We supply small print shops and clothing stalls, and they keep asking for a bench heat press for putting transfers on garments.
We want one of our own, in the middle of the market: sturdy enough for daily trade use, but cost counts in every choice.

1. **Work.** Transfers up to 340 × 260 mm, on anything from thin cloth to padded goods 50 mm thick.
2. **Heat.** Settable to at least 220 °C, with times up to 10 minutes and a signal at the end. At 200 °C the hot face must be even within 15 K.
3. **Pressure.** Adjustable without tools from 300 N to 1,750 N in total. Closing takes no more than 150 N of hand force. The press then stays shut by itself, and stays open by itself.
4. **Abuse.** Set too tight and forced shut, it must take 2,500 N without bending.
5. **Access.** The heater must get fully clear of the table while goods are laid on. Free bench beside and behind may be used for this, but not the operator's side.
6. **Room.** With the heater over the table, at most 450 mm wide, 550 mm deep and 650 mm high, closing movement included.
7. **Weight and footing.** At most 27 kg. It stands loose on the bench and must not tip when a hand rests on the heater with 50 N, wherever the heater stands.
8. **Supply.** 230 V from a 10 A outlet, through our stock lead with an IEC 60320 C13 connector. Earthed, and safe if the temperature control fails.
9. **Later additions.** Other heaters and lower forms will follow. The user must be able to change them with hand tools.
10. **Making.** 4,000 a year, by a maker of light metal goods. Its press brake cannot hold lips shorter than about 14 mm in heavy sheet. Pieces are drilled separately, each in its own jig, so nothing may need drilling at assembly.

# The design

**What the press has to carry**

1. **Loads.** I rate the press at 2,000 N and size the frame for 3,000 N, which leaves room above the 1,750 N and 2,500 N asked for.
2. **Heated face.** It is 380 × 290 mm, so the largest print keeps a border of 20 mm at the sides and 15 mm front and back, where the plate runs cooler.

**Getting the heater out of the way**

3. **Swinging head.** The heater hangs from an arm that turns right round a column 200 mm behind the table's centre.
   - A head hinged at the back loses. Set for thin cloth and closed on 50 mm goods, it would tilt by about 50/200, or 14°.
   - A drawer table loses because it needs some 290 mm on the operator's side.
4. **Height by handwheel.** An M16 × 2 screw in a brass nut in the post moves the arm through 85 mm. My basic setting leaves 28 mm between open heater and pad; from there the head goes 15 mm down and 70 mm up.
   - The arm's weight rests on a needle thrust bearing, so swinging does not turn the screw.
   - The pressing reaction goes up into the handwheel's steel hub, held by a 4 mm cross pin: 3,000/(2 × 12.6) = 119 MPa in shear. The softest ISO 2338 pin (125 HV, or about 400 MPa in tension) shears at some 240.

**Closing with one hand**

5. **Toggle.** A plain lever with the hand 173 mm from its pivot needs a ratio of 1,750/150 = 11.7, so a load arm of 14.8 mm. Even half a turn then moves the heater only 30 mm, and it does not lock.
   - A 21 mm crank with 47 mm links gives 42 mm of stroke over 187° of lever, with the leverage climbing at the end, where the force is.
   - It stops 3° past dead centre and holds itself shut. Open, it leans 4° past the opposite centre, with two disc springs adding friction.
6. **Links.** They are cranked 8 mm outward to pass the fork. At 3,000 N each carries 1,500 N, so bending can reach 1,500 × 8/21 mm³ = 570 MPa, and the thrust adds 1,500/42 mm² = 36. Plain structural steel would yield, so they are C45, hardened and tempered to yield above 700 MPa.

**Light and firm pressure from one stroke**

7. **Six springs, then a solid stop.** The springs total 37.3 N/mm and start with 2.5 mm of preload. After 12.5 mm more they give 37.3 × 15 = 560 N, and the plunger's tip meets the disc below. From there the pads yield: 10 mm of foam under 8 mm of silicone.
   - Springs for the whole 2,000 N in the same travel would need 133 N/mm. One turn of the handwheel would then change the force by 267 N, against 75 N now, up to 560 N.
8. **Floating heater.** Guide screws slide in the spider above the springs, so the heater can tilt to lie flat. I estimate that the frame opens about 1° at 2,000 N; a rigid mount would turn that into 5 mm between front and back.

**A frame that stays straight**

9. **Post.** A steel tube, 39.9 mm outside and 26.4 mm inside, pressed into a forged foot. At its shoulder (38.1 mm) the section modulus is 4,170 mm³, so 3,000 N × 200 mm gives 144 MPa, and the upward pull adds 5. S355 yields at 355.
10. **Arm.** Cast aluminium, for weight. Its sleeve keeps 81 mm of bore on the post at full height. The peak pressure there is 6 × 400,000/(40 × 81²) = 9 MPa at 2,000 N.
11. **Base and spine.** The base is 6 mm plate, 200 mm wide at its waist. Alone it would see 3,000 × 169/1,092 = 464 MPa at the column's front bolts, which is past yield. An 8 mm spine underneath brings the pair to about 205 MPa and also serves as the nut for the column's bolts. The base widens to 380 mm at the back, under the head when it is swung away.
12. **Table.** 3 mm steel with edges turned down 14.5 mm, on two extruded aluminium risers. The edges stiffen it and are long enough for the brake.

**Even heat and a safe failure**

13. **Plate.** Aluminium die cast round an 8 mm, 1,250 W tube. The tube's loop is open in the middle, where least heat is lost. It draws 1,250/230 = 5.4 A.
14. **Control.** A relay, a sensor and a 5 V board set up to 250 °C and 999 s, with lamps to signal the end. A one-shot cut-out opens at 290 °C if the control fails. An 8 A breaker protects the circuit, and the heating plate, cover, case and lid are earthed.
15. **Changing heaters.** Two screws hang the heater in keyhole slots in the disc. They are reached through holes in the spider. Two spare studs in the base take other lower forms.
   - The heater's lead ends in two plugs: a screw-locking one with earth, approved for 250 V and 16 A, for the heating tube, and a 16 mm one for the sensor. In one shared 16 mm plug, which I found in no 10 A version, a poor contact could burn or put mains on the sensor's wires. Neither plug fits the other's socket or the stock lead.
   - The board keeps the relay off while the sensor reads open or shorted, so that a forgotten sensor plug cannot leave the heat on.

**How the pieces are made at 4,000 a year**

- *Laser-cut plate* (base, spine, disc, seat, cap, lever): most are then drilled or tapped in jigs.
- *Folded sheet* (table, case, lid, bracket): inside radius equal to thickness.
- *Drawn or pressed sheet* (cover, spider): generous radii, holes pierced after forming.
- *Castings* (arm by gravity, plate by pressure): draft, and stock on the arm's fitting faces.
- *Forgings in C45* (toggle body, column foot): 3 to 5° draft, then machined.
- *Turned pieces* (post, nut, screw, hub, plunger, bushes): the post's slide is ground and chromed; the bushes are case hardened and ground.
- *Mouldings*: phenolic for handwheel and heater handles, glass-filled nylon for the grip, rubber for the feet.
- *Die-cut*: pads, insulating blanket and panel film.
- *Others*: links blanked, bent and hardened; rivets and guide screws cold headed; springs coiled; risers extruded; the control board etched and machine placed.
- *Bought*: thrust bearing, disc springs, lock knob, heating tube, cut-out, sensor, relay, supply, C14 inlet, connectors and fasteners.

**Order of assembly**

1. Fit feet and studs to the base. Press the post into its foot, fit nut and height screw, and bolt this through the base into the spine.
2. Fix the table to its risers and the risers to the base.
3. Lay on the bearing, lower the arm, and fit cap, washer, handwheel and lock knob.
4. On the bench, pin the grip to the lever, rivet the lever into the toggle body, and add plunger and links. Fit spider, springs and disc, then bolt the whole to the arm.
5. Wire the heating plate, add blanket and cover, and hang the heater.
6. Build the controller, mount it, plug in the heater and lay on the pads.
7. Test earth, insulation, heat and force.

**Check against the brief**

1. *Work:* met. The face is 380 × 290 mm. Firm pressure on bare pads needs the head about 8 mm below the basic setting; 50 mm goods put it 42 mm above, of 70 available.
2. *Heat:* range and time met, at 250 °C and 999 s. The signal and the evenness are to be tested; for the second I estimate 13 K.
3. *Pressure:* 300 N is met on the springs, which run from 37.3 × 2.5 = 93 N to 560 N, and the handwheel sets it without tools. The top end is to be tested: about 2,000 N for 100 to 135 N at the grip, but this rests on the pads' stiffness. It locks shut and stays open past dead centre: met.
4. *Abuse:* to be tested on the whole frame. Post, base and hub pin hold by the sums above. *Daily use:* not shown. Each pressing at 2,000 N bends the links to 1,000 × 8/21 = 381 MPa, so their fatigue life must be worked out, and proved by cycling, before release.
5. *Access:* met once the head is swung aside. With the head swung to the back, the heater's cover is 97 mm behind the table. The swing itself is open: the cover's front corner, 397 mm from the column, passes 39 mm in front of the closed cover, over the operator's side. The buyer has still to be asked whether that is allowed.
6. *Room:* met. 387 mm wide, 483 mm deep with the lever passing forward, and 574 mm high with the head fully up and the lever upright.
7. *Weight:* met, 24 kg. *Tipping:* to be tested; I estimate 77 N at the heater's worst corner.
8. *Supply:* current and inlet met. The earth path and safety with a failed control are to be tested. Keeping the mains lead off the column and the hot plate is missed, for want of a swing stop and a holder.
9. *Later additions:* met, with screwdriver and spanner.
10. *Making:* met for lips (14.5 mm, against about 14) and separate drilling. Cost: not costed.

**Weak spots**

- Above 560 N the force depends on the pads, so they must be bought to a stiffness. I estimate that it then climbs by nearly 500 N per turn of the handwheel, so firm pressure is set more coarsely than light.
- The swing has no stop, and the mains lead follows the head. So that the lead cannot wind round the column or touch the hot plate, before release the arm must get a stop that allows only the half turn to the back and home again, and the lead a holder. The stop has to act over all 85 mm of height, within the 22 mm that the passing cover leaves beside the post, and take the blow of a head swung home; its shape and strength have still to be worked out. The lead's run has to be tried over the whole swing and height. The model has neither stop nor holder.
- The arm's thick head and its knob boss may hold small voids. I have the first castings sectioned there before the arm is released.

design.py (build123d, millimetres) builds the pieces and their assembly, and ends with product, the parts list, where each made piece names the folder of its shop programs. Its other words: bodies: what moves as one, the first standing still; joins: how the copies of a body hold; joints: a tree, each at 0 in the pose drawn; after: joints that move first; holds_by: the pair that keeps a setting, or hand, or load; stops: copies that meet at the end of a range; loops: pins that close a linkage; couples: gears, screws, belts and cables; followers: pushed along until they touch; springs: their two ends; cables: drawn only; order: each copy with the way it comes from, and how far; show: about six seconds of the product at work; comes_out: pulls right out; yearly: how many are made in a year; spec: the ratings, loads, sizes and flows of such a product; turn: leaves its place by turning. Part 1 of 3:

FILE: design.py
"""Swing-away heat press: 380 x 290 heater on six springs, 42 mm toggle, 85 mm of height, 230 V 1250 W."""
from functools import cache
from math import atan2, cos, degrees, hypot, radians, sin, sqrt, tan

from build123d import *


# Base and table
FOOT_D, FOOT_TIP, FOOT_H, FOOT_WEB = 24, 19, 12, 5
BASE_T, BASE_W, BASE_FRONT = 6, 274, -96
BASE_WAIST, BASE_REAR, BASE_BACK = 200, 380, 305  # wide at the back, under the head when it is swung aside
SPINE_T, SPINE_W, SPINE_TIP, SPINE_FRONT, SPINE_BACK = 8, 170, 80, -10, 248
FEET = [(s * (w - FOOT_D) / 2, y) for w, y in ((BASE_W, BASE_FRONT + 13), (BASE_REAR, BASE_BACK - 13)) for s in (-1, 1)]
RISER_X, RISER_W, RISER_H, RISER_FOOT, RISER_WALL = 82, 15, 62, 9, 2
RISER_L, RISER_STEP, STEP_R, RISER_LIP, RISER_LIP_T = 190, 26, 9, 18, 4
RISER_STUD_Y, FREE_STUD_Y, TABLE_STUD_Y = 85, 77, 50
TABLE_STUD_OFF = RISER_W / 2 + 10
RISER_STUDS = [(x, y) for x in (-RISER_X, RISER_X) for y in (-RISER_STUD_Y, RISER_STUD_Y)]
FREE_STUDS = [(0, -FREE_STUD_Y), (0, FREE_STUD_Y)]
TABLE_STUDS = [(s * (RISER_X - TABLE_STUD_OFF), y) for s in (-1, 1) for y in (-TABLE_STUD_Y, TABLE_STUD_Y)]
PLATEN_W, PLATEN_D = 380, 290
TABLE_T, TABLE_NOTCH, TABLE_EAR, TABLE_SEAM, FOAM_T, PAD_T = 3, 1, 8, 0.5, 10, 8
TABLE_EDGE = 14.5  # long enough to lie across the brake's die
BASE_Z = FOOT_H + BASE_T
TABLE_Z = BASE_Z + RISER_H + TABLE_T

# Column and arm
REACH, POST_D, POST_BORE, POST_PLAY, POST_SEAT, POST_GRIP, POST_GAP = 200, 40, 26.4, 0.12, 38, 0.08, 2
SOCKET_D, SOCKET_H, FLANGE_D, FLANGE_T, FLANGE_PCD = 52, 70, 108, 9.5, 88
PLUG_SEAT, PLUG_PLAY, PLUG_L, PLUG_RIM, PLUG_RIM_D, PLUG_THREAD = 30, 0.1, 45, 5, 34, 26
PLUG_SCREW_Z, PLUG_SCREW_TIP, PLUG_HOLE, PLUG_HOLE_END = -30, 11.4, 6.3, 11.85  # two M6 set screws, sunk below the slide
LIFT_D, LIFT_PITCH, LIFT_DOWN, LIFT_UP = 16, 2, 15, 70
JOURNAL_D, JOURNAL_PLAY, COLLAR_D, COLLAR_H, TAIL_D, TAIL_L, TAIL_END = 12, 0.05, 24, 5.5, 13.4, 17, 10
STOP_PIN_D, STOP_PIN_L = 4, 24
BEARING_D, BEARING_H, RACE_T = 26, 4, 1  # needle thrust bearing AXK 1226 between two races AS 1226; a third lies under the hub
STOP_PIN = LIFT_DOWN + PLUG_L + LIFT_UP + STOP_PIN_D / 2
SCREW_L = STOP_PIN + TAIL_END
HEAD_Z, HEAD_W, HEAD_H, HEAD_R, SLEEVE_D = 319, 68, 87, 10, 55
ARM_H, BEAM_W, BEAM_WEB, BEAM_RIM, NOSE_T, KNOB_Z, KNOB_BOSS = 184, 22, 8, 8, 14, -160, 38
CAST_DRAFT, CAST_STOCK, FORGE_DRAFT, FORGE_STOCK, RELIEF_D, RELIEF_L = 2, 2, 5, 1.5, 41.5, 40
PIN_GRIP = 0.03  # the holes of ISO 2338 m6 pins are reamed so much under size
SCREW_PIN_HOLE = 4.1  # the hub's pin is tight in the hub only, as each piece is drilled in its own jig
CAP_D, CAP_T, CAP_SUNK, CAP_PLAY, CAP_TAP = 58, 4, 3.5, 0.6, 9.5
CAP_SCREWS = [(x, y) for x in (-11.5, 11.5) for y in (-21.5, 21.5)]
HUB_D, HUB_L, HUB_NECK, HUB_PIN, HUB_PIN_D, HUB_PLAY = 21, 24.5, 9, 6, 4, 0.8
WHEEL_D, WHEEL_RIM, WHEEL_H, WHEEL_BOSS, WHEEL_DISH = 78, 10, 21.5, 29, 49
CAP_Z = HEAD_Z - CAP_SUNK
COLLAR_Z = CAP_Z - BEARING_H - COLLAR_H
POST_Z = COLLAR_Z - LIFT_DOWN - PLUG_RIM
POST_L = POST_Z - BASE_Z
HUB_Z = CAP_Z + CAP_T + RACE_T + HUB_PLAY
SCREW_PIN, SCREW_TOP = HUB_Z + HUB_PIN - COLLAR_Z, HUB_Z + HUB_L - COLLAR_Z

# Toggle: y and z from the lever's pivot, which stands on the plunger's axis
PIVOT_Z, CRANK, LINK_L, OPEN, LOCK, LEAN = 325.5, 21, 47, 4, 3, 45
MOUNT_Y, MOUNT_W, MOUNT_H, MOUNT_T, MOUNT_Z, BOLT_X, BOLT_Z, NOSE_W = 32, 59, 60, 6, -42.5, 21.5, 20.5, 66
RIB_W, RIB_Y, FORK_R, SLOT_END, LAND_X = 14, 9, 7.4, -30, 13
BOSS_TOP, BOSS_L, BOSS_D, BOSS_END = -76, 30, 25.5, 22.5
LEVER_T, EYE_R, TANG_W, GRIP_FROM, TANG_IN, TANG_PIN, GRIP_PIN_D = 6, 9.5, 12, 39, 71, 22, 4
LINK_T, LINK_W, LINK_END, LINK_OFFSET, LINK_FLAT, LINK_ANGLE, LINK_GAP = 3, 14, 6.5, 8, 4.5, 60, 6.5
LINK_R = 1.5 * LINK_T  # the tightest bend that C45 strip takes
PIN_D, PIN_PLAY, RIVET_D, RIVET_H = 6, 0.1, 10, 1.6
BUSH_D = 9  # each rivet is set against a hard bush, on which the lever or the plunger turns
# A DIN 2093 B 18 disc spring on each side of the lever, squeezed 0.35 to 540 N: their 0.75 Nm of friction holds the lever open
FRICTION_BORE, FRICTION_D, FRICTION_T, FRICTION_H = 9.2, 18, 0.7, 0.85
SLOT_W = LEVER_T + 2 * FRICTION_H
PLUNGER_D, PLUNGER_PLAY, PLUNGER_L, PLUNGER_TOP, TONGUE_L = 16, 0.06, 85.5, 7, 7.5
# The plunger ends in an M10 stud for the spider's nut; a DIN 6799 7 clip on its tip catches a nut that works loose
STUD_D, STUD_PITCH, STUD_L, STUD_THREAD, TIP_D, TIP_L, CLIP_D, CLIP_T, CLIP_GROOVE, CLIP_AT = 10, 1.5, 34.5, 22, 8, 4.5, 7, 0.9, 0.95, 2
STUD_END = -PLUNGER_L - STUD_L
GRIP_W, GRIP_L, GRIP_T, GRIP_BAR, GRIP_SIDE, GRIP_NECK, STEM_D, FINGER = 107, 122, 17, 9, 45, 60, 19, 22
GRIP_CROTCH, GRIP_BORE, GRIP_NOTCH, GRIP_NOTCH_R = 74.5, 11.5, 2, 5
GRIP_WALL, GRIP_RIB, GRIP_RIBS = 2.8, 2, (22, 35)
STOP_Y = EYE_R + CRANK * sin(radians(LOCK))
HORN_Z = (STOP_Y - EYE_R / cos(radians(OPEN))) / tan(radians(OPEN))
CRANK_Y, CRANK_Z = CRANK * sin(radians(OPEN)), CRANK * cos(radians(OPEN))
WRIST_Z = PIVOT_Z + CRANK_Z - sqrt(LINK_L**2 - CRANK_Y**2)
STROKE = WRIST_Z - (PIVOT_Z - CRANK - LINK_L)
SWEEP = OPEN + 180 + LOCK
LINK_GRIP = LINK_GAP + 2 * LINK_T

# Spring mount
SPIDER_T, DOME_H, DOME_R, LOBE_TIP, LOBE_ROOT, GUIDE_R, ATTACH_X = 3, 12, 42.5, 72.5, 50, 53, 30
SPRING_D, SPRING_WIRE, SPRING_L, SPRING_FREE, SPRING_COILS = 16, 1.8, 32, 34.5, 6
GUIDE_D, GUIDE_HEAD, GUIDE_HEAD_H, GUIDE_SLOT = 10, 14.5, 3, 1.6
GUIDE_TAP, SINK_D = 9.5, 11.4
STOP_SLEEVE, STOP_WASHER = 12, 1  # on the stud: a sleeve that brings the nut out from under the dome, and the nut's toothed washer
DISC_D, DISC_T, SEAT_D, SEAT_T, GUIDE_HOLE, ACCESS_D = 140, 4, 150, 4, 10.8, 11
ATTACH_SLIDE, WINDOW_L, WINDOW_W, RAMP_L, RAMP_W, RAMP_DEEP = 11.5, 25, 13, 10, 2.5, 3.5
GUIDES = [(GUIDE_R * cos(radians(a)), GUIDE_R * sin(radians(a))) for a in range(30, 390, 60)]
ATTACH = [(-ATTACH_X, 0), (ATTACH_X, 0)]
SEAT_SCREWS = [(x, y) for x in (-38, 38) for y in (-46, 46)]

# Heater
COVER_W, COVER_D, COVER_H, COVER_T, COVER_DRAFT, COVER_LIP, EMBOSS_H, BULGE = 386, 306, 20, 1, 4, 1.5, 3, 4
CORNERS = [(x, y) for x in (-174, 174) for y in (-133, 133)]
HANDLE_X, HANDLE_L, HANDLE_W, HANDLE_H, HANDLE_BAR, HANDLE_SPAN, HANDLE_FLOOR, HANDLE_SEAT = 147.5, 134, 24, 43, 11, 112, 18, 12
HANDLE_SCREWS = [(x, y) for x in (-HANDLE_X, HANDLE_X) for y in (-HANDLE_SPAN / 2, HANDLE_SPAN / 2)]
PLATE_R, PLATE_SHOW = 15, 7
PLATE_T, RIB_H, RIB_T, RIB_X, PLATE_DRAFT, PLATE_TAP = 5, 14, 3, 80, 3, 8.5
TUBE_D, TUBE_Z, TUBE_PITCH, TUBE_X, TUBE_R, HUMP_R, BLANKET_T = 8, 7, 48, 168, 22, 8.5, 8
END_X, END_RISE, END_CAST, END_FREE, BEAD_L, TAB_L = 55, 25, 8, 12, 5, 10  # the tube's two cold ends
SADDLE_W, SADDLE_X, SADDLE_Y = 4, (-130, -62, 62), (-50, 50)
CUT_OUT, SENSOR, EARTH, COVER_EARTH, LEAD_X, LEAD_D = (-102, 0), (-58, 0), (-102, TUBE_PITCH), (-15, 55), -95, 6
SPIDER_Z = WRIST_Z - PLUNGER_L - DOME_H - SPIDER_T
SLEEVE_Z = SPIDER_Z + DOME_H - STOP_SLEEVE
DISC_Z = SPIDER_Z - SPRING_L - DISC_T
COVER_Z = DISC_Z - SEAT_T - EMBOSS_H - COVER_H
PLATE_Z = COVER_Z - PLATE_SHOW
SPACER_L = PLATE_SHOW + COVER_H - COVER_T - RIB_H
# The springs level the heater and give the first 560 N. Then, 3.3 before their coils close, the plunger's tip meets the disc,
# and with the head wound lower the pads take the rest: about 2000 N at 8 below the height drawn
FLOAT = SPRING_L + DOME_H + SPIDER_T - STUD_L

# Controller: x from its middle, y from its front, z from its underside
CASE_AT, CASE_W, CASE_D, CASE_H, CASE_T, CREASE_Z, TOP_Y = (107, 100, 207), 112, 118, 130, 1.2, 28, 66
CASE_LIP, LID_SCREW_X, TOP_SCREW_Y, FRONT_SCREW_Z = 15, 50, 102, 13
SLOPE_L, SLOPE = hypot(TOP_Y, CASE_H - CREASE_Z), degrees(atan2(CASE_H - CREASE_Z, TOP_Y))
PANEL = Location((0, TOP_Y / 2, (CREASE_Z + CASE_H) / 2), (SLOPE, 0, 0))
OVERLAY_W, OVERLAY_H, DISPLAY_W, DISPLAY_H = 88, 91, 30, 14
OVERLAY_T, KEY_W = 0.125, 10.5  # a stock film, which a finger bends into the keys' windows; their caps are flush with the lid
DISPLAYS = [(-3.5, 15), (-3.5, 0)]
LAMPS = [(21.5, 16 - 9 * k) for k in range(3)]
KEYS = [(12 * (k - 1.5), -17.5) for k in range(4)]
BOARD_W, BOARD_H, BOARD_T, BOARD_GAP = 80, 76, 1.6, 8
STANDOFFS = [(x, y) for x in (-34, 34) for y in (-28, 32)]
HEADERS = {"supply": (-20, -31), "relay": (0, -31), "sensor": (20, -31)}
PITCHES = {"supply": 3.96, "relay": 2.5, "sensor": 2}  # JST VH, XH and PH: no plug fits another's header
SOCKET_AT, PROBE_AT, ROCKER_AT, RESET_AT = (28, 17), (60, 16), (36, 38), (54, 64)  # the heater's socket and its sensor's are apart
INLET_AT, RELAY_AT, SUPPLY_AT, EAR_X, CASE_EARTH, LID_EARTH = (25, 20), (0, 62), (0, 104), 23.8, (20, 72), (-28, -42.5)
VENTS = [(x, 21) for x in range(-42, 1, 7)] + [(s * x, 106) for s in (-1, 1) for x in (35, 42)]  # in the back: in below, out above
SINK_W, SINK_H, SINK_BASE, SINK_FIN, SINK_FINS = 80, 50, 6, 24, 9  # the relay's heat sink, outside the back
BRACKET_T, BRACKET_W, BRACKET_Y, BRACKET_TOP, BRACKET_L = 3, 40, 198, 306, 110
BRACKET_SCREWS = [292, 274]
CASE_SCREWS = [(x, BRACKET_Y - CASE_AT[1]) for x in (-34, 4)]

UP, DOWN = (Align.CENTER, Align.CENTER, Align.MIN), (Align.CENTER, Align.CENTER, Align.MAX)


def mirrored(half):
    """A whole outline from its +x half."""
    return half + [(-x, y) for x, y in half[::-1] if x]


def turned(profile, chamfers=(), size=0.5):
    """A round body from (radius, z) corners; those numbered in chamfers are broken."""
    with BuildPart() as body:
        with BuildSketch(Plane.XZ) as section:
            Polygon(*profile, align=None)
            if chamfers:
                chamfer([section.vertices().sort_by_distance(profile[k])[0] for k in chamfers], size)
        revolve(axis=Axis.Z)
    return body.part


def flange(start, end, inward, leg, t):
    """A right-angle bend of inside radius t on the edge start-end of a sheet's outer face, and its straight leg."""
    along, inward = Vector(end) - Vector(start), Vector(inward)
    with BuildPart() as bend:
        with BuildSketch(Plane(start, along.cross(inward), -along)):
            with Locations((0, 2 * t)):
                Circle(2 * t)
                Circle(t, mode=Mode.SUBTRACT)
            Rectangle(2 * t, 2 * t, align=Align.MIN, mode=Mode.INTERSECT)
            if leg:
                with Locations((t, 2 * t)):
                    Rectangle(t, leg, align=Align.MIN)
        extrude(amount=-along.length)
    return bend.part


def strip(points, t, r):
    """The section of a bent strip: its middle line through points, thickness t, inside radius r."""
    with BuildSketch() as section:
        with BuildLine(mode=Mode.PRIVATE) as middle:
            FilletPolyline(*points, radius=r + t / 2)
        for side in (Side.LEFT, Side.RIGHT):
            add(Face(middle.wire().offset_2d(t / 2, side=side)))
    return section.sketch


# ---------------------------------------------------------------- base and table
FLANGE_BOLTS = [(x * FLANGE_PCD / sqrt(8), y * FLANGE_PCD / sqrt(8)) for x in (-1, 1) for y in (-1, 1)]
BASE_TAPS, COLUMN_BOLTS = FEET + RISER_STUDS + FREE_STUDS, [(x, REACH + y) for x, y in FLANGE_BOLTS]


def base_outline():
    ear, waist, rear = BASE_W / 2, BASE_WAIST / 2, BASE_REAR / 2
    with BuildSketch() as plan:
        Polygon(*mirrored([(45, BASE_FRONT + 7), (70, BASE_FRONT), (ear, BASE_FRONT), (ear, -12), (waist, 35),
                           (waist, BASE_BACK - 105), (rear, BASE_BACK - 35), (rear, BASE_BACK)]), align=None)
        fillet(plan.vertices(), 12)
        with Locations(*COLUMN_BOLTS):
            Circle(4.5, mode=Mode.SUBTRACT)
    return plan.sketch


def make_base():
    with BuildPart() as base:
        extrude(base_outline(), BASE_T)
        with Locations(*BASE_TAPS):
            Hole(2.5)
    return base.part


def spine_outline():
    with BuildSketch() as plan:
        Polygon(*mirrored([(SPINE_TIP / 2, SPINE_FRONT), (SPINE_W / 2, REACH - FLANGE_D / 2), (SPINE_W / 2, SPINE_BACK)]), align=None)
        fillet(plan.vertices(), 10)
        with Locations(FREE_STUDS[1]):
            Circle(6, mode=Mode.SUBTRACT)
    return plan.sketch


def make_spine():
    """Lies under the base, takes the column's bolts and carries the pressing moment forward to the table."""
    with BuildPart() as spine:
        extrude(spine_outline(), -SPINE_T)
        with Locations(*COLUMN_BOLTS):
            Hole(4)
    return spine.part


def make_foot():
    with BuildPart() as foot:
        Cone(FOOT_TIP / 2, FOOT_D / 2, FOOT_H, align=UP)
        fillet(foot.edges().group_by(Axis.Z)[0], 1.5)
        Cone(5.75, 5.5, FOOT_H - FOOT_WEB, align=UP, mode=Mode.SUBTRACT)
        Hole(2.65)
    return foot.part


def riser_section():
    """Solid foot and hollow upright, with a lip for the table's studs."""
    half, wall, under = RISER_W / 2, RISER_WALL, RISER_H - RISER_LIP_T
    with BuildSketch() as section:
        Polygon((-half, 0), (half, 0), (half, under), (half + RISER_LIP, under), (half + RISER_LIP, RISER_H), (-half, RISER_H), align=None)
        with Locations((0, (RISER_FOOT + under) / 2)):
            Rectangle(RISER_W - 2 * wall, under - RISER_FOOT, mode=Mode.SUBTRACT)
    return section.sketch


def riser_step():
    """What is cut away over the foot's +y end, to clear the nut."""
    y = RISER_L / 2 - RISER_STEP
    with BuildSketch() as step:
        Polygon((y, RISER_FOOT), (y + 40, RISER_FOOT), (y + 40, RISER_H + 12), (y, RISER_H + 12), align=None)
        fillet(step.vertices().sort_by_distance((y, RISER_FOOT))[0], STEP_R)
    return step.sketch


def make_riser():
    with BuildPart() as riser:
        with BuildSketch(Plane.XZ):
            add(riser_section())
        extrude(amount=RISER_L / 2, both=True)
        with BuildSketch(Plane.YZ):
            add(riser_step())
            mirror(about=Plane.YZ)
        extrude(amount=40, both=True, mode=Mode.SUBTRACT)
        with Locations([(x, s * y) for x, y in ((0, RISER_STUD_Y), (TABLE_STUD_OFF, TABLE_STUD_Y)) for s in (-1, 1)]):
            Hole(3)
    return riser.part


EAR_W, EAR_D = PLATEN_W - 2 * (TABLE_T + TABLE_SEAM), PLATEN_D - 2 * TABLE_SEAM


def make_table():
    """The top face lies on z = 0."""
    x, y, n = PLATEN_W / 2 - 2 * TABLE_T, PLATEN_D / 2 - 2 * TABLE_T, TABLE_NOTCH
    with BuildPart() as table:
        with BuildSketch():
            Rectangle(2 * x, 2 * (y - n))
            Rectangle(2 * (x - n), 2 * y)
            with Locations(*TABLE_STUDS):
                Circle(2.5, mode=Mode.SUBTRACT)  # for M5 self-clinching studs
        extrude(amount=-TABLE_T)
        for s in (-1, 1):
            add(flange((s * (n - x), s * y), (s * (x - n), s * y), (0, 0, -1), TABLE_EDGE - 2 * TABLE_T, TABLE_T))
            add(flange((s * x, s * (y - n)), (s * x, s * (n - y)), (0, 0, -1), TABLE_EDGE - 2 * TABLE_T, TABLE_T))
        with Locations((0, 0, -TABLE_EDGE)):  # below the bends the edges run on, and close the corners
            with GridLocations(0, PLATEN_D - TABLE_T, 1, 2):
                Box(EAR_W, TABLE_T, TABLE_EAR, align=UP)
            with GridLocations(PLATEN_W - TABLE_T, 0, 2, 1):
                Box(TABLE_T, EAR_D, TABLE_EAR, align=UP)
    return table.part


def make_foam_pad():
    with BuildPart() as pad:
        with BuildSketch():
            RectangleRounded(PLATEN_W, PLATEN_D, 2)
        extrude(amount=FOAM_T)
    return pad.part


def make_silicone_pad():
    with BuildPart() as pad:
        with BuildSketch():
            RectangleRounded(PLATEN_W - 3, PLATEN_D - 2, 2)
        extrude(amount=PAD_T)
    return pad.part


# ---------------------------------------------------------------- column and arm
def column_blank():
    with BuildPart() as foot:
        Cylinder(FLANGE_D / 2, FLANGE_T, align=UP)
        Cone(SOCKET_D / 2 + SOCKET_H * tan(radians(FORGE_DRAFT)), SOCKET_D / 2, SOCKET_H, align=UP)
        fillet(foot.edges().filter_by(GeomType.CIRCLE).group_by(Axis.Z)[1].sort_by(SortBy.RADIUS)[0], 3)
    return foot.part


def make_column_foot():
    with BuildPart() as foot:
        add(column_blank())
        Hole(POST_SEAT / 2)
        with Locations(*FLANGE_BOLTS):
            Hole(4.5)
    return foot.part


def make_post():
    """Pressed into the foot up to its shoulder; its top is bored for the nut."""
    seat, slide, bore, plug, floor = (POST_SEAT + POST_GRIP) / 2, (POST_D - POST_PLAY) / 2, POST_BORE / 2, PLUG_SEAT / 2, POST_L + PLUG_RIM - PLUG_L - 1
    with BuildPart() as post:
        add(turned([(bore, POST_GAP), (seat, POST_GAP), (seat, SOCKET_H), (slide, SOCKET_H), (slide, POST_L), (plug, POST_L), (plug, floor), (bore, floor)], (1, 4), 1))
        with Locations(Plane.YZ * Pos(0, POST_L + PLUG_SCREW_Z)):
            Hole(3)
    return post.part

def make_nut_plug():
    """M16 x 2 nut; its rim sits on z = 0, and the set screws' tips in two blind holes."""
    r, low, root, hole = (PLUG_SEAT - PLUG_PLAY) / 2, PLUG_RIM - PLUG_L, PLUG_RIM - PLUG_THREAD, PLUG_HOLE / 2
    with BuildPart() as plug:
        add(turned([(LIFT_D / 2 + 0.5, low), (r, low), (r, 0), (PLUG_RIM_D / 2, 0), (PLUG_RIM_D / 2, PLUG_RIM),
                    (LIFT_D / 2, PLUG_RIM), (LIFT_D / 2, root), (LIFT_D / 2 + 0.5, root)], (1,)))
        with Locations([Location((0, 0, PLUG_SCREW_Z), (0, a, 0)) for a in (-90, 90)]):
            add(turned([(0, PLUG_HOLE_END - hole / tan(radians(59))), (hole, PLUG_HOLE_END), (hole, r + 1), (0, r + 1)]), mode=Mode.SUBTRACT)
    return plug.part

def make_height_screw():
    """The collar's underside lies on z = 0; a pin through the tail stops the head at the top."""
    r, journal, tail, start = LIFT_D / 2, (JOURNAL_D - JOURNAL_PLAY) / 2, TAIL_D / 2, TAIL_L - SCREW_L
    with BuildPart() as screw:
        add(turned([(0, -SCREW_L), (tail, -SCREW_L), (tail, start), (r, start + r - tail), (r, -4), (6.5, -4), (6.5, 0), (COLLAR_D / 2, 0), (COLLAR_D / 2, COLLAR_H),
                    (journal, COLLAR_H), (journal, SCREW_TOP), (0, SCREW_TOP)], (1, 10)))
        for z, d in ((SCREW_PIN, SCREW_PIN_HOLE), (-STOP_PIN, STOP_PIN_D - PIN_GRIP)):
            with Locations(Plane.YZ * Pos(0, z)):
                Hole(d / 2)
    return screw.part


NOSE_Y, NOSE_Z = MOUNT_Y - REACH, PIVOT_Z + MOUNT_Z - HEAD_Z
MOUNT_BOLTS = [(x, z) for x in (-BOLT_X, BOLT_X) for z in (-BOLT_Z, BOLT_Z)]


@cache
def arm_casting():
    """The arm as it leaves the die, which parts on x = 0. The origin is on the post's axis, in the head's finished top."""
    half, top, low = HEAD_W / 2, NOSE_Z + MOUNT_H / 2 - 2, NOSE_Z - MOUNT_H / 2 + 2
    with BuildPart() as arm:
        with BuildSketch(Plane.YZ):
            with Locations((0, CAST_STOCK + 0.5)):
                Rectangle(HEAD_W + 1, HEAD_H + CAST_STOCK + 1, align=(Align.CENTER, Align.MAX))
        extrude(amount=half, both=True, taper=CAST_DRAFT)
        fillet([e for e in arm.edges() if e.length > HEAD_H - 5 and abs(e.center().X) > 1], HEAD_R)
        add(turned([(0, -ARM_H), (POST_D / 2, -ARM_H), (SLEEVE_D / 2, 2 - ARM_H), (SLEEVE_D / 2, 5 - HEAD_H), (0, 5 - HEAD_H)]))
        with BuildSketch(Plane.YZ) as side:  # beam with an arched underside
            with BuildLine():
                Polyline((NOSE_Y + 6, low), (NOSE_Y + 6, top), (-26, top), (-26, 3 - HEAD_H), (-half - 4, 3 - HEAD_H))
                RadiusArc((-half - 4, 3 - HEAD_H), (NOSE_Y + 6, low), -170)
            make_face()
        extrude(amount=BEAM_W / 2, both=True, taper=CAST_DRAFT)
        with BuildSketch(Plane.YZ.offset(BEAM_WEB / 2)) as web:
            add(offset(side.sketch_local, -BEAM_RIM - 1, mode=Mode.PRIVATE))
            with Locations((NOSE_Y + NOSE_T + 6, 0)):
                Rectangle(-NOSE_Y - NOSE_T - half - 14, 200, align=(Align.MIN, Align.CENTER), mode=Mode.INTERSECT)
            fillet(web.vertices(), 6)
        pocket = extrude(amount=BEAM_W / 2, taper=-5, mode=Mode.SUBTRACT)
        mirror(pocket, Plane.YZ, mode=Mode.SUBTRACT)
        with BuildSketch(Plane.YZ):  # nose that carries the toggle
            with Locations((NOSE_Y - CAST_STOCK, NOSE_Z)):
                RectangleRounded(NOSE_T + CAST_STOCK + 1, MOUNT_H, 3, align=(Align.MIN, Align.CENTER))
        extrude(amount=NOSE_W / 2, both=True, taper=CAST_DRAFT)
        with Locations(Location((0, 0, KNOB_Z), (-90, 0, 0))):  # boss of the lock knob
            add(turned([(0, 20), (11, 20), (10, KNOB_BOSS - 0.5), (0, KNOB_BOSS)]))
    return arm.part


def make_arm():
    with BuildPart() as arm:
        add(arm_casting())
        split(bisect_by=Plane.XY, keep=Keep.BOTTOM)
        split(bisect_by=Plane.XZ.offset(-NOSE_Y), keep=Keep.BOTTOM)
        with Locations(Rot(0, 0, 180)):
            Hole(POST_D / 2)
            Cylinder(RELIEF_D / 2, RELIEF_L, align=DOWN, mode=Mode.SUBTRACT)
        Cylinder((CAP_D + CAP_PLAY) / 2, CAP_SUNK, align=DOWN, mode=Mode.SUBTRACT)
        with Locations([(*p, -CAP_SUNK) for p in CAP_SCREWS]):
            Cylinder(2, CAP_TAP, align=DOWN, mode=Mode.SUBTRACT)
            Cylinder(1.65, CAP_TAP + 2, align=DOWN, mode=Mode.SUBTRACT)
        with Locations([Location((x, NOSE_Y, NOSE_Z + z), (90, 0, 0)) for x, z in MOUNT_BOLTS]):
            Cylinder(4, NOSE_T + 2, align=DOWN, mode=Mode.SUBTRACT)
        with Locations([Location((0, BRACKET_Y - REACH, z - HEAD_Z), (0, 90, 0)) for z in BRACKET_SCREWS]):
            Cylinder(3, HEAD_W, align=UP, mode=Mode.SUBTRACT)
        with Locations(Location((0, 0, KNOB_Z), (-90, 0, 0))):
            Cylinder(4, KNOB_BOSS + 1, align=UP, mode=Mode.SUBTRACT)
    return arm.part


def make_cap():
    with BuildPart() as cap:
        Cylinder(CAP_D / 2, CAP_T, align=UP)
        Hole(JOURNAL_D / 2 + 0.4)
        with Locations(*CAP_SCREWS):
            Hole(2.25)
    return cap.part


def make_hub():
    """Steel core of the handwheel, knurled where it is moulded in; its foot takes the pressing reaction."""
    with BuildPart() as hub:
        add(turned([(JOURNAL_D / 2, 0), (HUB_D / 2, 0), (HUB_D / 2, HUB_L), (JOURNAL_D / 2, HUB_L)], (1,)))
        with Locations(Plane.YZ * Pos(0, HUB_PIN)):
            Hole((HUB_PIN_D - PIN_GRIP) / 2)
    return hub.part


def make_handwheel():
    rim, dish, boss, floor, under = WHEEL_D / 2, WHEEL_DISH / 2, WHEEL_BOSS / 2, HUB_L - HUB_NECK, WHEEL_H - WHEEL_RIM
    with BuildPart() as wheel:
        with BuildSketch(Plane.XZ) as section:
            Polygon((HUB_D / 2, 0), (boss, 0), (boss + 0.3, under), (rim, under), (rim - 0.3, WHEEL_H), (dish, WHEEL_H),
                    (dish - 0.5, floor), (HUB_D / 2, floor), align=None)
            fillet([v for v in section.vertices() if v.X > HUB_D / 2 + 1 and (v.X, v.Y) != (rim, under)], 1)
        revolve(axis=Axis.Z)
    return wheel.part


# ---------------------------------------------------------------- toggle
@cache
def toggle_forging():
    """The body as forged, parted on x = 0: fork, rib, guide boss and mounting plate."""
    low, top, end = MOUNT_Z - MOUNT_H / 2, MOUNT_Z + MOUNT_H / 2, BOSS_TOP - BOSS_L
    with BuildPart() as boss:
        with BuildSketch(Plane.XZ):
            with BuildLine():
                Polyline((BOSS_END / 2, BOSS_TOP), (0, BOSS_TOP), (0, end), (BOSS_END / 2, end))
                ThreePointArc((BOSS_END / 2, end), (BOSS_D / 2, BOSS_TOP - BOSS_L / 2), (BOSS_END / 2, BOSS_TOP))
            make_face()
        revolve(axis=Axis.Z)
        with BuildSketch(Plane.XZ):
            Polygon(*mirrored([(0, end), (BOSS_D / 2, end + 1.1), (BOSS_D / 2, BOSS_TOP - 1.1), (0, BOSS_TOP)]), align=None)
        extrude(amount=BOSS_D, both=True, mode=Mode.INTERSECT)
    with BuildPart() as body:
        with BuildSketch(Plane.YZ) as side:
            Polygon((0, FORK_R), (0, -FORK_R), (RIB_Y, -FORK_R), (RIB_Y, end + 3), (13, end + 3), (MOUNT_Y - 1, low + 1),
                    (MOUNT_Y - 1, top - 1), (17, HORN_Z), (RIB_Y, HORN_Z), (RIB_Y, FORK_R), align=None)
            Circle(FORK_R)
            for z, r in ((FORK_R, 2), (-FORK_R, 5)):
                fillet(side.vertices().sort_by_distance((RIB_Y, z))[0], r)
        extrude(amount=RIB_W / 2, both=True, taper=FORGE_DRAFT)
        with BuildSketch(Plane.YZ):  # the plate's edges have draft
            with Locations((MOUNT_Y - MOUNT_T / 2, MOUNT_Z)):
                Rectangle(MOUNT_T + 4 * FORGE_STOCK, MOUNT_H + 2)
        extrude(amount=MOUNT_W / 2, both=True, taper=3.2)
        fillet([e for e in body.edges() if abs(abs(e.center().X) - RIB_W / 2) < 0.01 and abs(e.center().Z - MOUNT_Z) < 1 and e.center().Y > RIB_Y + 1], 2)
        add(boss.part)
    return body.part


def make_toggle_body():
    with BuildPart() as body:
        add(toggle_forging())
        split(bisect_by=Plane.XZ.offset(-MOUNT_Y), keep=Keep.TOP)
        with BuildSketch(Plane.XZ.offset(MOUNT_T - MOUNT_Y)):  # lands for the bolts
            with Locations([(s * (LAND_X + 15), MOUNT_Z) for s in (-1, 1)]):
                Rectangle(30, MOUNT_H + 4)
        extrude(amount=2 * FORGE_STOCK, mode=Mode.SUBTRACT)
        with BuildSketch(Plane.XZ.offset(-STOP_Y)):  # the slot's floor stops the lever at both ends
            SlotCenterPoint((0, 0), (0, SLOT_END), SLOT_W)
        extrude(amount=20, mode=Mode.SUBTRACT)
        with Locations((0, 0, BOSS_TOP + 1)):
            Cylinder(PLUNGER_D / 2, BOSS_L + 2, align=DOWN, mode=Mode.SUBTRACT)
        with Locations(Plane.YZ):
            Hole(PIN_D / 2)
        with Locations([Location((x, 0, MOUNT_Z + z), (90, 0, 0)) for x, z in MOUNT_BOLTS]):
            Hole(4.5)
    return body.part


TANG = Location((CRANK_Y, CRANK_Z), -LEAN)
LEVER_PINS = [(0, 0), (CRANK_Y, CRANK_Z)]
GRIP_PIN = (TANG * Pos(0, GRIP_FROM + TANG_PIN)).position


def lever_outline():
    with BuildSketch() as side:
        SlotCenterPoint((CRANK_Y / 2, CRANK_Z / 2), (0, 0), 2 * EYE_R)
        with Locations(TANG):
            RectangleRounded(TANG_W, GRIP_FROM + TANG_IN, 3, align=(Align.CENTER, Align.MIN))
        fillet(side.vertices().sort_by_distance((TANG * Pos(-TANG_W / 2, EYE_R)).position)[0], 8)
        fillet(side.vertices().sort_by_distance((TANG * Pos(TANG_W / 2, EYE_R)).position)[0], 3)
    return side.sketch


def make_lever():
    with BuildPart() as lever:
        extrude(lever_outline(), LEVER_T / 2, both=True)
        with Locations(*LEVER_PINS):
            Hole(BUSH_D / 2)
        with Locations(GRIP_PIN):
            Hole(GRIP_PIN_D / 2)
    return lever.part


def link_line():
    """Middle line of a link, cranked round the fork: x along it from the wrist pin, y outward."""
    x = LINK_FLAT + (LINK_R + LINK_T / 2) * tan(radians(LINK_ANGLE / 2))
    half = [(-LINK_END, 0), (x, 0), (x + LINK_OFFSET / tan(radians(LINK_ANGLE)), LINK_OFFSET)]
    return [(x, y + LINK_T / 2) for x, y in half + [(LINK_L - x, y) for x, y in half[::-1]]]


def make_link():
    with BuildPart() as link:
        with BuildSketch(Plane.XZ):
            add(strip(link_line(), LINK_T, LINK_R))
        extrude(amount=LINK_W / 2, both=True)
        with BuildSketch():
            with Locations((LINK_L / 2, 0)):
                SlotOverall(LINK_L + 2 * LINK_END, LINK_W)
            with Locations((0, 0), (LINK_L, 0)):
                Circle((PIN_D + PIN_PLAY) / 2, mode=Mode.SUBTRACT)
        extrude(amount=20, mode=Mode.INTERSECT)
    return link.part


def rivet(grip):
    """Flat-headed rivet as set, about the middle of its grip."""
    with BuildPart() as pin:
        with Locations((0, 0, grip / 2)):
            Cylinder(RIVET_D / 2, RIVET_H, align=UP)
        fillet(pin.edges().group_by(Axis.Z)[-1], 0.8)
        mirror(about=Plane.XY)
        Cylinder((PIN_D - PIN_PLAY) / 2, grip)
    return pin.part


def make_link_rivet():
    return rivet(LINK_GRIP)


def make_fork_rivet():
    return rivet(RIB_W)


def bush(length):
    with BuildPart() as sleeve:
        Cylinder((BUSH_D - PIN_PLAY) / 2, length)
        chamfer(sleeve.edges().group_by(Axis.Z)[-1], 0.2)
        Hole(PIN_D / 2)
    return sleeve.part


def make_link_bush():
    return bush(LINK_GAP)


def make_fork_bush():
    return bush(SLOT_W)


def make_plunger():
    """The origin is on the wrist pin."""
    r, stud, tip, start = (PLUNGER_D - PLUNGER_PLAY) / 2, STUD_D / 2, TIP_D / 2, STUD_END + TIP_L
    with BuildPart() as plunger:
        add(turned([(0, STUD_END), (tip, STUD_END), (tip, start), (stud, start + stud - tip), (stud, -PLUNGER_L), (r, -PLUNGER_L), (r, PLUNGER_TOP), (0, PLUNGER_TOP)], (1, 5, 6)))
        add(Pos(0, 0, STUD_END + CLIP_AT) * ring(CLIP_D, STUD_D, CLIP_GROOVE), mode=Mode.SUBTRACT)
        with Locations([(s * (LEVER_T / 2 + r), 0, -TONGUE_L) for s in (-1, 1)]):
            Box(2 * r, 20, 20, align=UP, mode=Mode.SUBTRACT)
        with Locations(Plane.YZ):
            Hole(BUSH_D / 2)
    return plunger.part


def grip_socket():
    """Room for the lever's tang, which reaches into the loop: a bore right through the stem, with two grooves."""
    with BuildPart() as room:
        with BuildSketch(Plane.XZ):
            Rectangle(LEVER_T + 0.4, TANG_W + 0.45)
        extrude(amount=-TANG_IN)
        with Locations(Rot(-90, 0, 0)):
            Cone(GRIP_BORE / 2, GRIP_BORE / 2 - 0.75, GRIP_CROTCH + 0.5, align=UP)
    return room.part


@cache
def grip_moulding():
    """The loop lies in z = 0 with its stem along y; the back, -z, is cored out."""
    x, corner, bar = GRIP_W / 2, GRIP_L - GRIP_SIDE, GRIP_BAR
    with BuildSketch() as outside:
        Polygon(*mirrored([(0, GRIP_NECK), (x, corner), (x, GRIP_L)]), align=None)
        fillet(outside.vertices(), 6)
    with BuildSketch() as window:  # four finger scallops under the top bar
        scallops = [(FINGER / 2 * k, GRIP_L - bar + (1.5 if k % 2 else -5.5)) for k in range(4, -1, -1)]
        Polygon(*mirrored([(STEM_D / 2, GRIP_CROTCH), (2 * FINGER, corner + 7), *scallops]), align=None)
        fillet([v for v in window.vertices() if v.Y > corner + 10 and abs(v.X) < 2 * FINGER], 9)
        fillet([v for v in window.vertices() if v.Y < corner or abs(v.X) == 2 * FINGER], 1.5)
    back, deep = Pos(0, 0, -GRIP_T / 2), GRIP_T - GRIP_WALL
    inside, around = offset(outside.sketch, 0.2 - GRIP_WALL), offset(window.sketch, GRIP_WALL - 0.2)
    with BuildPart() as core:
        extrude(back * inside, deep, dir=(0, 0, 1), taper=1)
        extrude(back * around, deep, dir=(0, 0, 1), taper=-1, mode=Mode.SUBTRACT)
        with BuildSketch(Plane.XY.offset(-GRIP_T / 2)):  # the wall round the tang, and ribs across the two arms
            Rectangle(GRIP_BORE + 2 * GRIP_WALL - 1, corner + 10, align=(Align.CENTER, Align.MIN))
            with Locations([(s * rib, 0) for s in (-1, 1) for rib in GRIP_RIBS]):
                Rectangle(GRIP_RIB - 0.4, corner + 10, align=(Align.CENTER, Align.MIN))
        extrude(amount=deep, taper=-1, mode=Mode.SUBTRACT)
    with BuildPart() as grip:
        extrude(outside.sketch, GRIP_T / 2, both=True, taper=1)
        extrude(window.sketch, GRIP_T / 2, both=True, taper=-1, mode=Mode.SUBTRACT)
        fillet(grip.faces().sort_by(Axis.Z)[-1].edges(), 2)
        fillet(grip.faces().sort_by(Axis.Z)[0].edges(), 1)
        with Locations(Rot(-90, 0, 0)):
            add(turned([(0, 0), (STEM_D / 2 - 1.2, 0), (STEM_D / 2, 12), (STEM_D / 2, GRIP_NECK - 4), (GRIP_T / 2 - 1, GRIP_NECK + 8), (0, GRIP_NECK + 8.5)]))
        with BuildSketch():  # a notch in the crotch, where the bore comes out
            with Locations((0, GRIP_CROTCH + GRIP_NOTCH_R - GRIP_NOTCH)):
                Circle(GRIP_NOTCH_R)
        extrude(amount=GRIP_T, both=True, taper=-1, mode=Mode.SUBTRACT)
        add([*core.solids(), grip_socket()], mode=Mode.SUBTRACT)
    return grip.part


def make_grip():
    with BuildPart() as grip:
        add(grip_moulding())
        with Locations(Plane.YZ * Pos(TANG_PIN, 0)):
            Hole(GRIP_PIN_D / 2)
    return grip.part


# ---------------------------------------------------------------- spring mount
def spider_section(r):
    """Middle line of the dome, from its axis out to radius r."""
    z = SPIDER_T / 2
    return strip([(0, z + DOME_H), (13, z + DOME_H), (30, z + DOME_H - 5.5), (DOME_R, z), (r, z)], SPIDER_T, 8)


def spider_outline():
    with BuildSketch() as plan:
        Polygon(*[Vector(LOBE_ROOT if k % 2 == 0 else LOBE_TIP, 0).rotate(Axis.Z, 30 * k) for k in range(12)], align=None)
        fillet([v for v in plan.vertices() if hypot(v.X, v.Y) > LOBE_TIP - 1], 13)
        fillet([v for v in plan.vertices() if hypot(v.X, v.Y) < LOBE_ROOT + 0.1], 45)
    return plan.sketch


ACCESS = [Location((x, 0, DOME_H - 4.5), (0, 22 * x / ATTACH_X, 0)) for x, _ in ATTACH]  # for a screwdriver, square to the dome


def make_spider():
    with BuildPart() as spider:
        with BuildSketch(Plane.XZ):
            add(spider_section(LOBE_TIP))
        revolve(axis=Axis.Z)
        extrude(spider_outline(), 20, mode=Mode.INTERSECT)
        Hole(5.25)
        with Locations(*GUIDES):
            Hole(GUIDE_HOLE / 2)
        with Locations(*ACCESS):
            Cylinder(ACCESS_D / 2, 8, mode=Mode.SUBTRACT)
    return spider.part


def make_spring():
    with BuildPart() as spring:
        Cylinder(SPRING_D / 2, SPRING_L, align=UP)
        Hole(SPRING_D / 2 - SPRING_WIRE)
    return spring.part


def make_guide_screw():
    """Slotted barrel screw standing on z = 0, tapped M5 from below."""
    neck = SPRING_L + SPIDER_T
    with BuildPart() as screw:
        with Locations((0, 0, neck)):
            Cylinder(GUIDE_HEAD / 2, GUIDE_HEAD_H, align=UP)
        fillet(screw.edges().group_by(Axis.Z)[-1], 0.5)
        Cylinder(GUIDE_D / 2, neck, align=UP)
        Cylinder(2.5, GUIDE_TAP, align=UP, mode=Mode.SUBTRACT)
        Cylinder(2.1, GUIDE_TAP + 2, align=UP, mode=Mode.SUBTRACT)
        with Locations((0, 0, neck + GUIDE_HEAD_H)):
            Box(20, GUIDE_SLOT, GUIDE_HEAD_H / 2, align=DOWN, mode=Mode.SUBTRACT)
    return screw.part


def disc_outline():
    """The heater's two screws come up through the wide slots and slide back into the narrow ones."""
    with BuildSketch() as plan:
        Circle(DISC_D / 2)
        with PolarLocations(DISC_D / 2 + 20, 6, 30):
            Circle(25, mode=Mode.SUBTRACT)
        fillet(plan.vertices(), 8)
        with Locations(*ATTACH):
            with Locations((0, -ATTACH_SLIDE)):
                RectangleRounded(WINDOW_L, WINDOW_W, 1.5, mode=Mode.SUBTRACT)
            SlotCenterPoint((0, -5), (0, 0), 5.5, mode=Mode.SUBTRACT)
        with GridLocations(123, 0, 2, 1):
            Circle(3.25, mode=Mode.SUBTRACT)
    return plan.sketch


RAMPS = [(x, RAMP_DEEP - RAMP_W - ATTACH_SLIDE - WINDOW_W / 2) for x, _ in ATTACH]


def make_disc():
    with BuildPart() as disc:
        extrude(disc_outline(), DISC_T)
        with BuildSketch(Plane.XY.offset(DISC_T)):  # chamfers, down which the heads slide if they are drawn to the far edge
            with Locations(*RAMPS):
                SlotCenterToCenter(RAMP_L, 2 * RAMP_DEEP)
        extrude(amount=0.5 - RAMP_DEEP, taper=45, mode=Mode.SUBTRACT)
        with Locations(Rot(180, 0, 0)), Locations(*GUIDES):
            CounterSinkHole(2.75, SINK_D / 2, counter_sink_angle=90)
    return disc.part


def seat_outline():
    with BuildSketch() as plan:
        Circle(SEAT_D / 2)
        with Locations(*ATTACH):
            Circle(3, mode=Mode.SUBTRACT)
    return plan.sketch


def make_seat():
    with BuildPart() as seat:
        extrude(seat_outline(), SEAT_T)
        with Locations([(*p, SEAT_T) for p in SEAT_SCREWS]):
            CounterSinkHole(3, SINK_D / 2, counter_sink_angle=90)
    return seat.part

# ---------------------------------------------------------------- heater
@cache
def cover_form(inset):
    """The solid under the cover's outer face (inset 0) or its inner face (inset COVER_T), with the flat round the draw."""
    floor, deck, x, y = -COVER_LIP - inset, COVER_H - inset, COVER_W / 2, COVER_D / 2
    with BuildPart() as top:
        with Locations((0, 0, deck)):
            Box(500, 500, 40, align=DOWN)
        with BuildSketch(Plane.XY.offset(deck)) as waist:
            Polygon(*mirrored([(165, -190), (88, -52), (88, 52), (165, 190)]), align=None)
            Circle(105)
            fillet([v for v in waist.vertices() if abs(v.Y) < 100], 14)
            offset(amount=-inset * tan(radians(17.5)), kind=Kind.INTERSECTION)
        extrude(amount=EMBOSS_H, taper=55)
        for z, r in ((deck + EMBOSS_H, 7 - inset), (deck, 6 + inset)):
            fillet([e for e in top.edges().filter_by_position(Axis.Z, z - 0.01, z + 0.01) if max(abs(e.center().X), abs(e.center().Y)) < 180], r)
    with BuildPart() as form:
        with BuildSketch(Plane.XY.offset(floor)) as plan:
            Polygon(*mirrored([(122, -y - BULGE), (131, -y), (x, -y), (x, y), (131, y), (122, y + BULGE)]), align=None)
            fillet([v for v in plan.vertices() if abs(v.X) == x], 18)
            fillet([v for v in plan.vertices() if abs(v.X) < 140], 12)
            offset(amount=-inset * tan(radians(45 - COVER_DRAFT / 2)))
        extrude(amount=35, taper=COVER_DRAFT)
        add(top.part, mode=Mode.INTERSECT)
        walls = form.faces().filter_by_position(Axis.Z, 0, COVER_H - 5)
        fillet([e for e in walls.edges() if e.bounding_box().min.Z > COVER_H / 2], 6 - inset)
        with Locations((0, 0, floor)):
            Box(COVER_W + 80, COVER_D + 80, 20, align=DOWN)
        fillet(form.faces().filter_by_position(Axis.Z, floor - 0.01, floor + 0.01)[0].inner_wires()[0].edges(), 4 + inset)
    return form.part


COVER_HOLES = {7: CORNERS, 6: ATTACH + SEAT_SCREWS + HANDLE_SCREWS, 4: [COVER_EARTH]}  # at the corners the hot plate grows 0.9 past the cover
LEAD_H = 9.5  # the lead's hole in the rear skirt
LEAD_AT = Location((LEAD_X, COVER_D / 2 + BULGE - (LEAD_H + COVER_LIP) * tan(radians(COVER_DRAFT)), LEAD_H), (COVER_DRAFT - 90, 0, 0))

def make_cover():
    with BuildPart() as cover:
        add(cover_form(0))
        add(cover_form(COVER_T), mode=Mode.SUBTRACT)
        split(bisect_by=Plane.XY)
        for d, places in COVER_HOLES.items():
            with Locations(*places):
                Hole(d / 2)
        with Locations(LEAD_AT):
            Cylinder(4.5, 8, mode=Mode.SUBTRACT)
    return cover.part


def handle_arch():
    with BuildSketch() as arch:
        Polygon(*mirrored([(HANDLE_L / 2 - 22, 0), (HANDLE_L / 2 - 24, HANDLE_H - HANDLE_BAR)]), align=None)
        fillet(arch.vertices().group_by(Axis.Y)[-1], 8)
    return arch.sketch


def handle_section():
    with BuildSketch() as section:
        Trapezoid(HANDLE_W, HANDLE_H, 87, align=(Align.CENTER, Align.MIN))
    return section.sketch


def make_handle():
    with BuildPart() as handle:
        with BuildSketch(Plane.YZ) as side:
            Trapezoid(HANDLE_L, HANDLE_H, 87, align=(Align.CENTER, Align.MIN))
            fillet(side.vertices().group_by(Axis.Y)[-1], 18)
        extrude(amount=HANDLE_W, both=True)
        extrude(Plane.XZ * handle_section(), HANDLE_L, both=True, mode=Mode.INTERSECT)
        fillet([e for e in handle.edges() if abs(e.center().X) > 5 and e.center().Z > 1], 1.5)
        extrude(Plane.YZ * handle_arch(), HANDLE_W, both=True, mode=Mode.SUBTRACT)
        with BuildSketch(Plane.XY.offset(HANDLE_FLOOR)):  # pockets for the screws
            with GridLocations(0, HANDLE_SPAN + 16, 1, 2):
                RectangleRounded(13, 29, 2)
        extrude(amount=HANDLE_H, taper=-1, mode=Mode.SUBTRACT)
        with Locations([(0, s * HANDLE_SPAN / 2, HANDLE_SEAT) for s in (-1, 1)]):
            Cone(5.25, 5.4, HANDLE_FLOOR - HANDLE_SEAT, align=UP, mode=Mode.SUBTRACT)
            Cone(2.75, 2.9, HANDLE_SEAT, align=DOWN, mode=Mode.SUBTRACT)
    return handle.part


def tube_end(straight):
    """The right-hand end of the tube: it bends up out of the plate and runs on straight, toward the other."""
    start, a = Vector(END_X, TUBE_PITCH / 2, TUBE_Z), radians(END_RISE)
    with BuildLine() as end:
        rise = TangentArc(start, start + Vector(-sin(a), 0, 1 - cos(a)) * TUBE_R, tangent=(-1, 0, 0))
        Line(rise @ 1, rise @ 1 + (rise % 1) * straight)
    return end.wire()


def tube_path(straight):
    """Six runs across the plate, joined along both sides; the loop is open in the middle, where least heat is lost."""
    a, b, c, inner = TUBE_PITCH / 2, 1.5 * TUBE_PITCH, 2.5 * TUBE_PITCH, TUBE_X - TUBE_PITCH
    half = [(inner, a), (inner, b), (-TUBE_X, b), (-TUBE_X, c), (TUBE_X, c)]
    with BuildLine() as path:
        corners = [(END_X, a), *half, *[(x, -y) for x, y in half[::-1]], (-TUBE_X, -a), (-TUBE_X, a), (-END_X, a)]
        FilletPolyline(*[(x, y, TUBE_Z) for x, y in corners], radius=TUBE_R)
        add([tube_end(straight), tube_end(straight).mirror(Plane.YZ)])
    return path.wire()


def along_tube(section, straight):
    """A section swept along the tube, with its y up."""
    path = tube_path(straight)
    with BuildPart() as body:
        with BuildSketch(Plane(path @ 0, Vector(0, 0, 1).cross(path % 0), path % 0)):
            add(section)
        sweep(path=path)
    return body.part


TUBE_TIP = tube_end(END_CAST + END_FREE + BEAD_L + 2) @ 1
TERMINALS = [(s * (TUBE_TIP.X - TAB_L + 2), TUBE_TIP.Y, TUBE_TIP.Z) for s in (-1, 1)]
SADDLES = [Pos(x, TUBE_PITCH * (k - 2.5)) for k in range(6) for x in SADDLE_X] + [Location((TUBE_X, y), 90) for y in SADDLE_Y]


@cache
def tube_sheath():
    with BuildSketch() as section:
        Circle(TUBE_D / 2)
    return along_tube(section.sketch, END_CAST + END_FREE)


def make_heating_tube():
    """Each end is sealed with a ceramic bead, and has a 6.3 tab welded to its pin."""
    end = tube_end(END_CAST + END_FREE)
    with BuildPart() as terminal:
        with Locations(Plane(end @ 1, z_dir=end % 1)):
            Cylinder(TUBE_D / 2 - 0.5, BEAD_L, align=UP)
            Cylinder(1.5, BEAD_L + 3, align=UP)
        with Locations(TUBE_TIP + (1, 0, 0)):
            Box(TAB_L, 6.3, 0.8, align=(Align.MAX, Align.CENTER, Align.CENTER))
    with BuildPart() as tube:
        add([tube_sheath(), terminal.part, terminal.part.mirror(Plane.YZ)])
    return tube.part


PLATE_TAPS = {5: CORNERS + ATTACH + SEAT_SCREWS, 4: [CUT_OUT, SENSOR, EARTH]}


@cache
def plate_casting():
    """Face down on z = 0; rim, ribs, tube humps and bosses on its back."""
    lean = tan(radians(PLATE_DRAFT))
    with BuildSketch() as hump:
        Polygon(*mirrored([(HUMP_R + 1, -HUMP_R - 1), (HUMP_R - 1.5, PLATE_T + HUMP_R - TUBE_Z)]), align=None)
        fillet(hump.vertices().group_by(Axis.Y)[-1], 6)
    with BuildPart() as humps:
        add(along_tube(hump.sketch, END_CAST))
        split(bisect_by=Plane.XY.offset(PLATE_T - 1))
        split(bisect_by=Plane.XY.offset(RIB_H), keep=Keep.BOTTOM)
        with BuildSketch(Plane.XY.offset(TUBE_Z + 1)):  # windows left by the saddles that hold the tube in the die
            with Locations(*SADDLES):
                Rectangle(SADDLE_W, 2 * HUMP_R + 2)
        extrude(amount=HUMP_R, taper=-5, mode=Mode.SUBTRACT)
    with BuildPart() as plate:
        with BuildSketch():
            RectangleRounded(PLATEN_W, PLATEN_D, PLATE_R)
        extrude(amount=RIB_H, taper=PLATE_DRAFT)
        with BuildSketch(Plane.XY.offset(PLATE_T)):
            RectangleRounded(PLATEN_W - 9, PLATEN_D - 9, PLATE_R - 4.5)
        extrude(amount=RIB_H, taper=-PLATE_DRAFT, mode=Mode.SUBTRACT)
        add(humps.part)
        with BuildSketch(Plane.XZ):
            with Locations([(x, PLATE_T - 1) for x in (-RIB_X, 0, RIB_X)]):
                Trapezoid(RIB_T + 1, RIB_H - PLATE_T + 1, 90 - PLATE_DRAFT, align=(Align.CENTER, Align.MIN))
        extrude(amount=PLATEN_D / 2 - 2, both=True)
        for thread, places in PLATE_TAPS.items():  # cored bosses
            with Locations([(*p, RIB_H) for p in places]):
                Cone(thread + 0.2 + 10 * lean, thread + 0.2, 10, align=DOWN)
                Cone(0.315 * thread, 0.41 * thread, 1.8 * thread, align=DOWN, mode=Mode.SUBTRACT)
        add(tube_sheath(), mode=Mode.SUBTRACT)
    return plate.part


def make_heating_plate():
    with BuildPart() as plate:
        add(plate_casting())
        for thread, places in PLATE_TAPS.items():
            with Locations([(*p, RIB_H) for p in places]):
                Cylinder(thread / 2, PLATE_TAP, align=DOWN, mode=Mode.SUBTRACT)
                Cylinder(thread / 2 - 0.4, PLATE_TAP + 2, align=DOWN, mode=Mode.SUBTRACT)
    return plate.part


BLANKET_HOLES = {10: ATTACH + SEAT_SCREWS, 14: [*HANDLE_SCREWS, SENSOR], 26: [CUT_OUT, EARTH]}
BLANKET_SLOT_W, BLANKET_SLOT = 18, [(s * (END_X - 9), TUBE_PITCH / 2) for s in (-1, 1)]


def blanket_corners():
    """Notched for the four corner spacers and the lead."""
    x, y, (nx, ny) = PLATEN_W / 2 - 5, PLATEN_D / 2 - 5, [v - 9 for v in CORNERS[-1]]
    notch = [(LEAD_X + 12, y), (LEAD_X + 12, y - 15), (LEAD_X - 12, y - 15), (LEAD_X - 12, y)]
    half = [(nx, -y), (nx, -ny), (x, -ny), (x, ny), (nx, ny), (nx, y)]
    return half + notch + [(-a, -b) for a, b in half]


def make_blanket():
    with BuildPart() as blanket:
        with BuildSketch() as plan:
            Polygon(*blanket_corners(), align=None)
            fillet(plan.vertices(), 2)
            for d, places in BLANKET_HOLES.items():
                with Locations(*places):
                    Circle(d / 2, mode=Mode.SUBTRACT)
            SlotCenterPoint((0, TUBE_PITCH / 2), BLANKET_SLOT[1], BLANKET_SLOT_W, mode=Mode.SUBTRACT)
        extrude(amount=BLANKET_T)
    return blanket.part


# ---------------------------------------------------------------- controller
def case_side(inset):
    """Corners (y, z) of the front, the slope and the top, inset from their outer faces."""
    return [(inset, 0), (inset, CREASE_Z - inset * tan(radians(45 - SLOPE / 2))),
            (TOP_Y + inset * tan(radians(SLOPE / 2)), CASE_H - inset), (CASE_D, CASE_H - inset)]
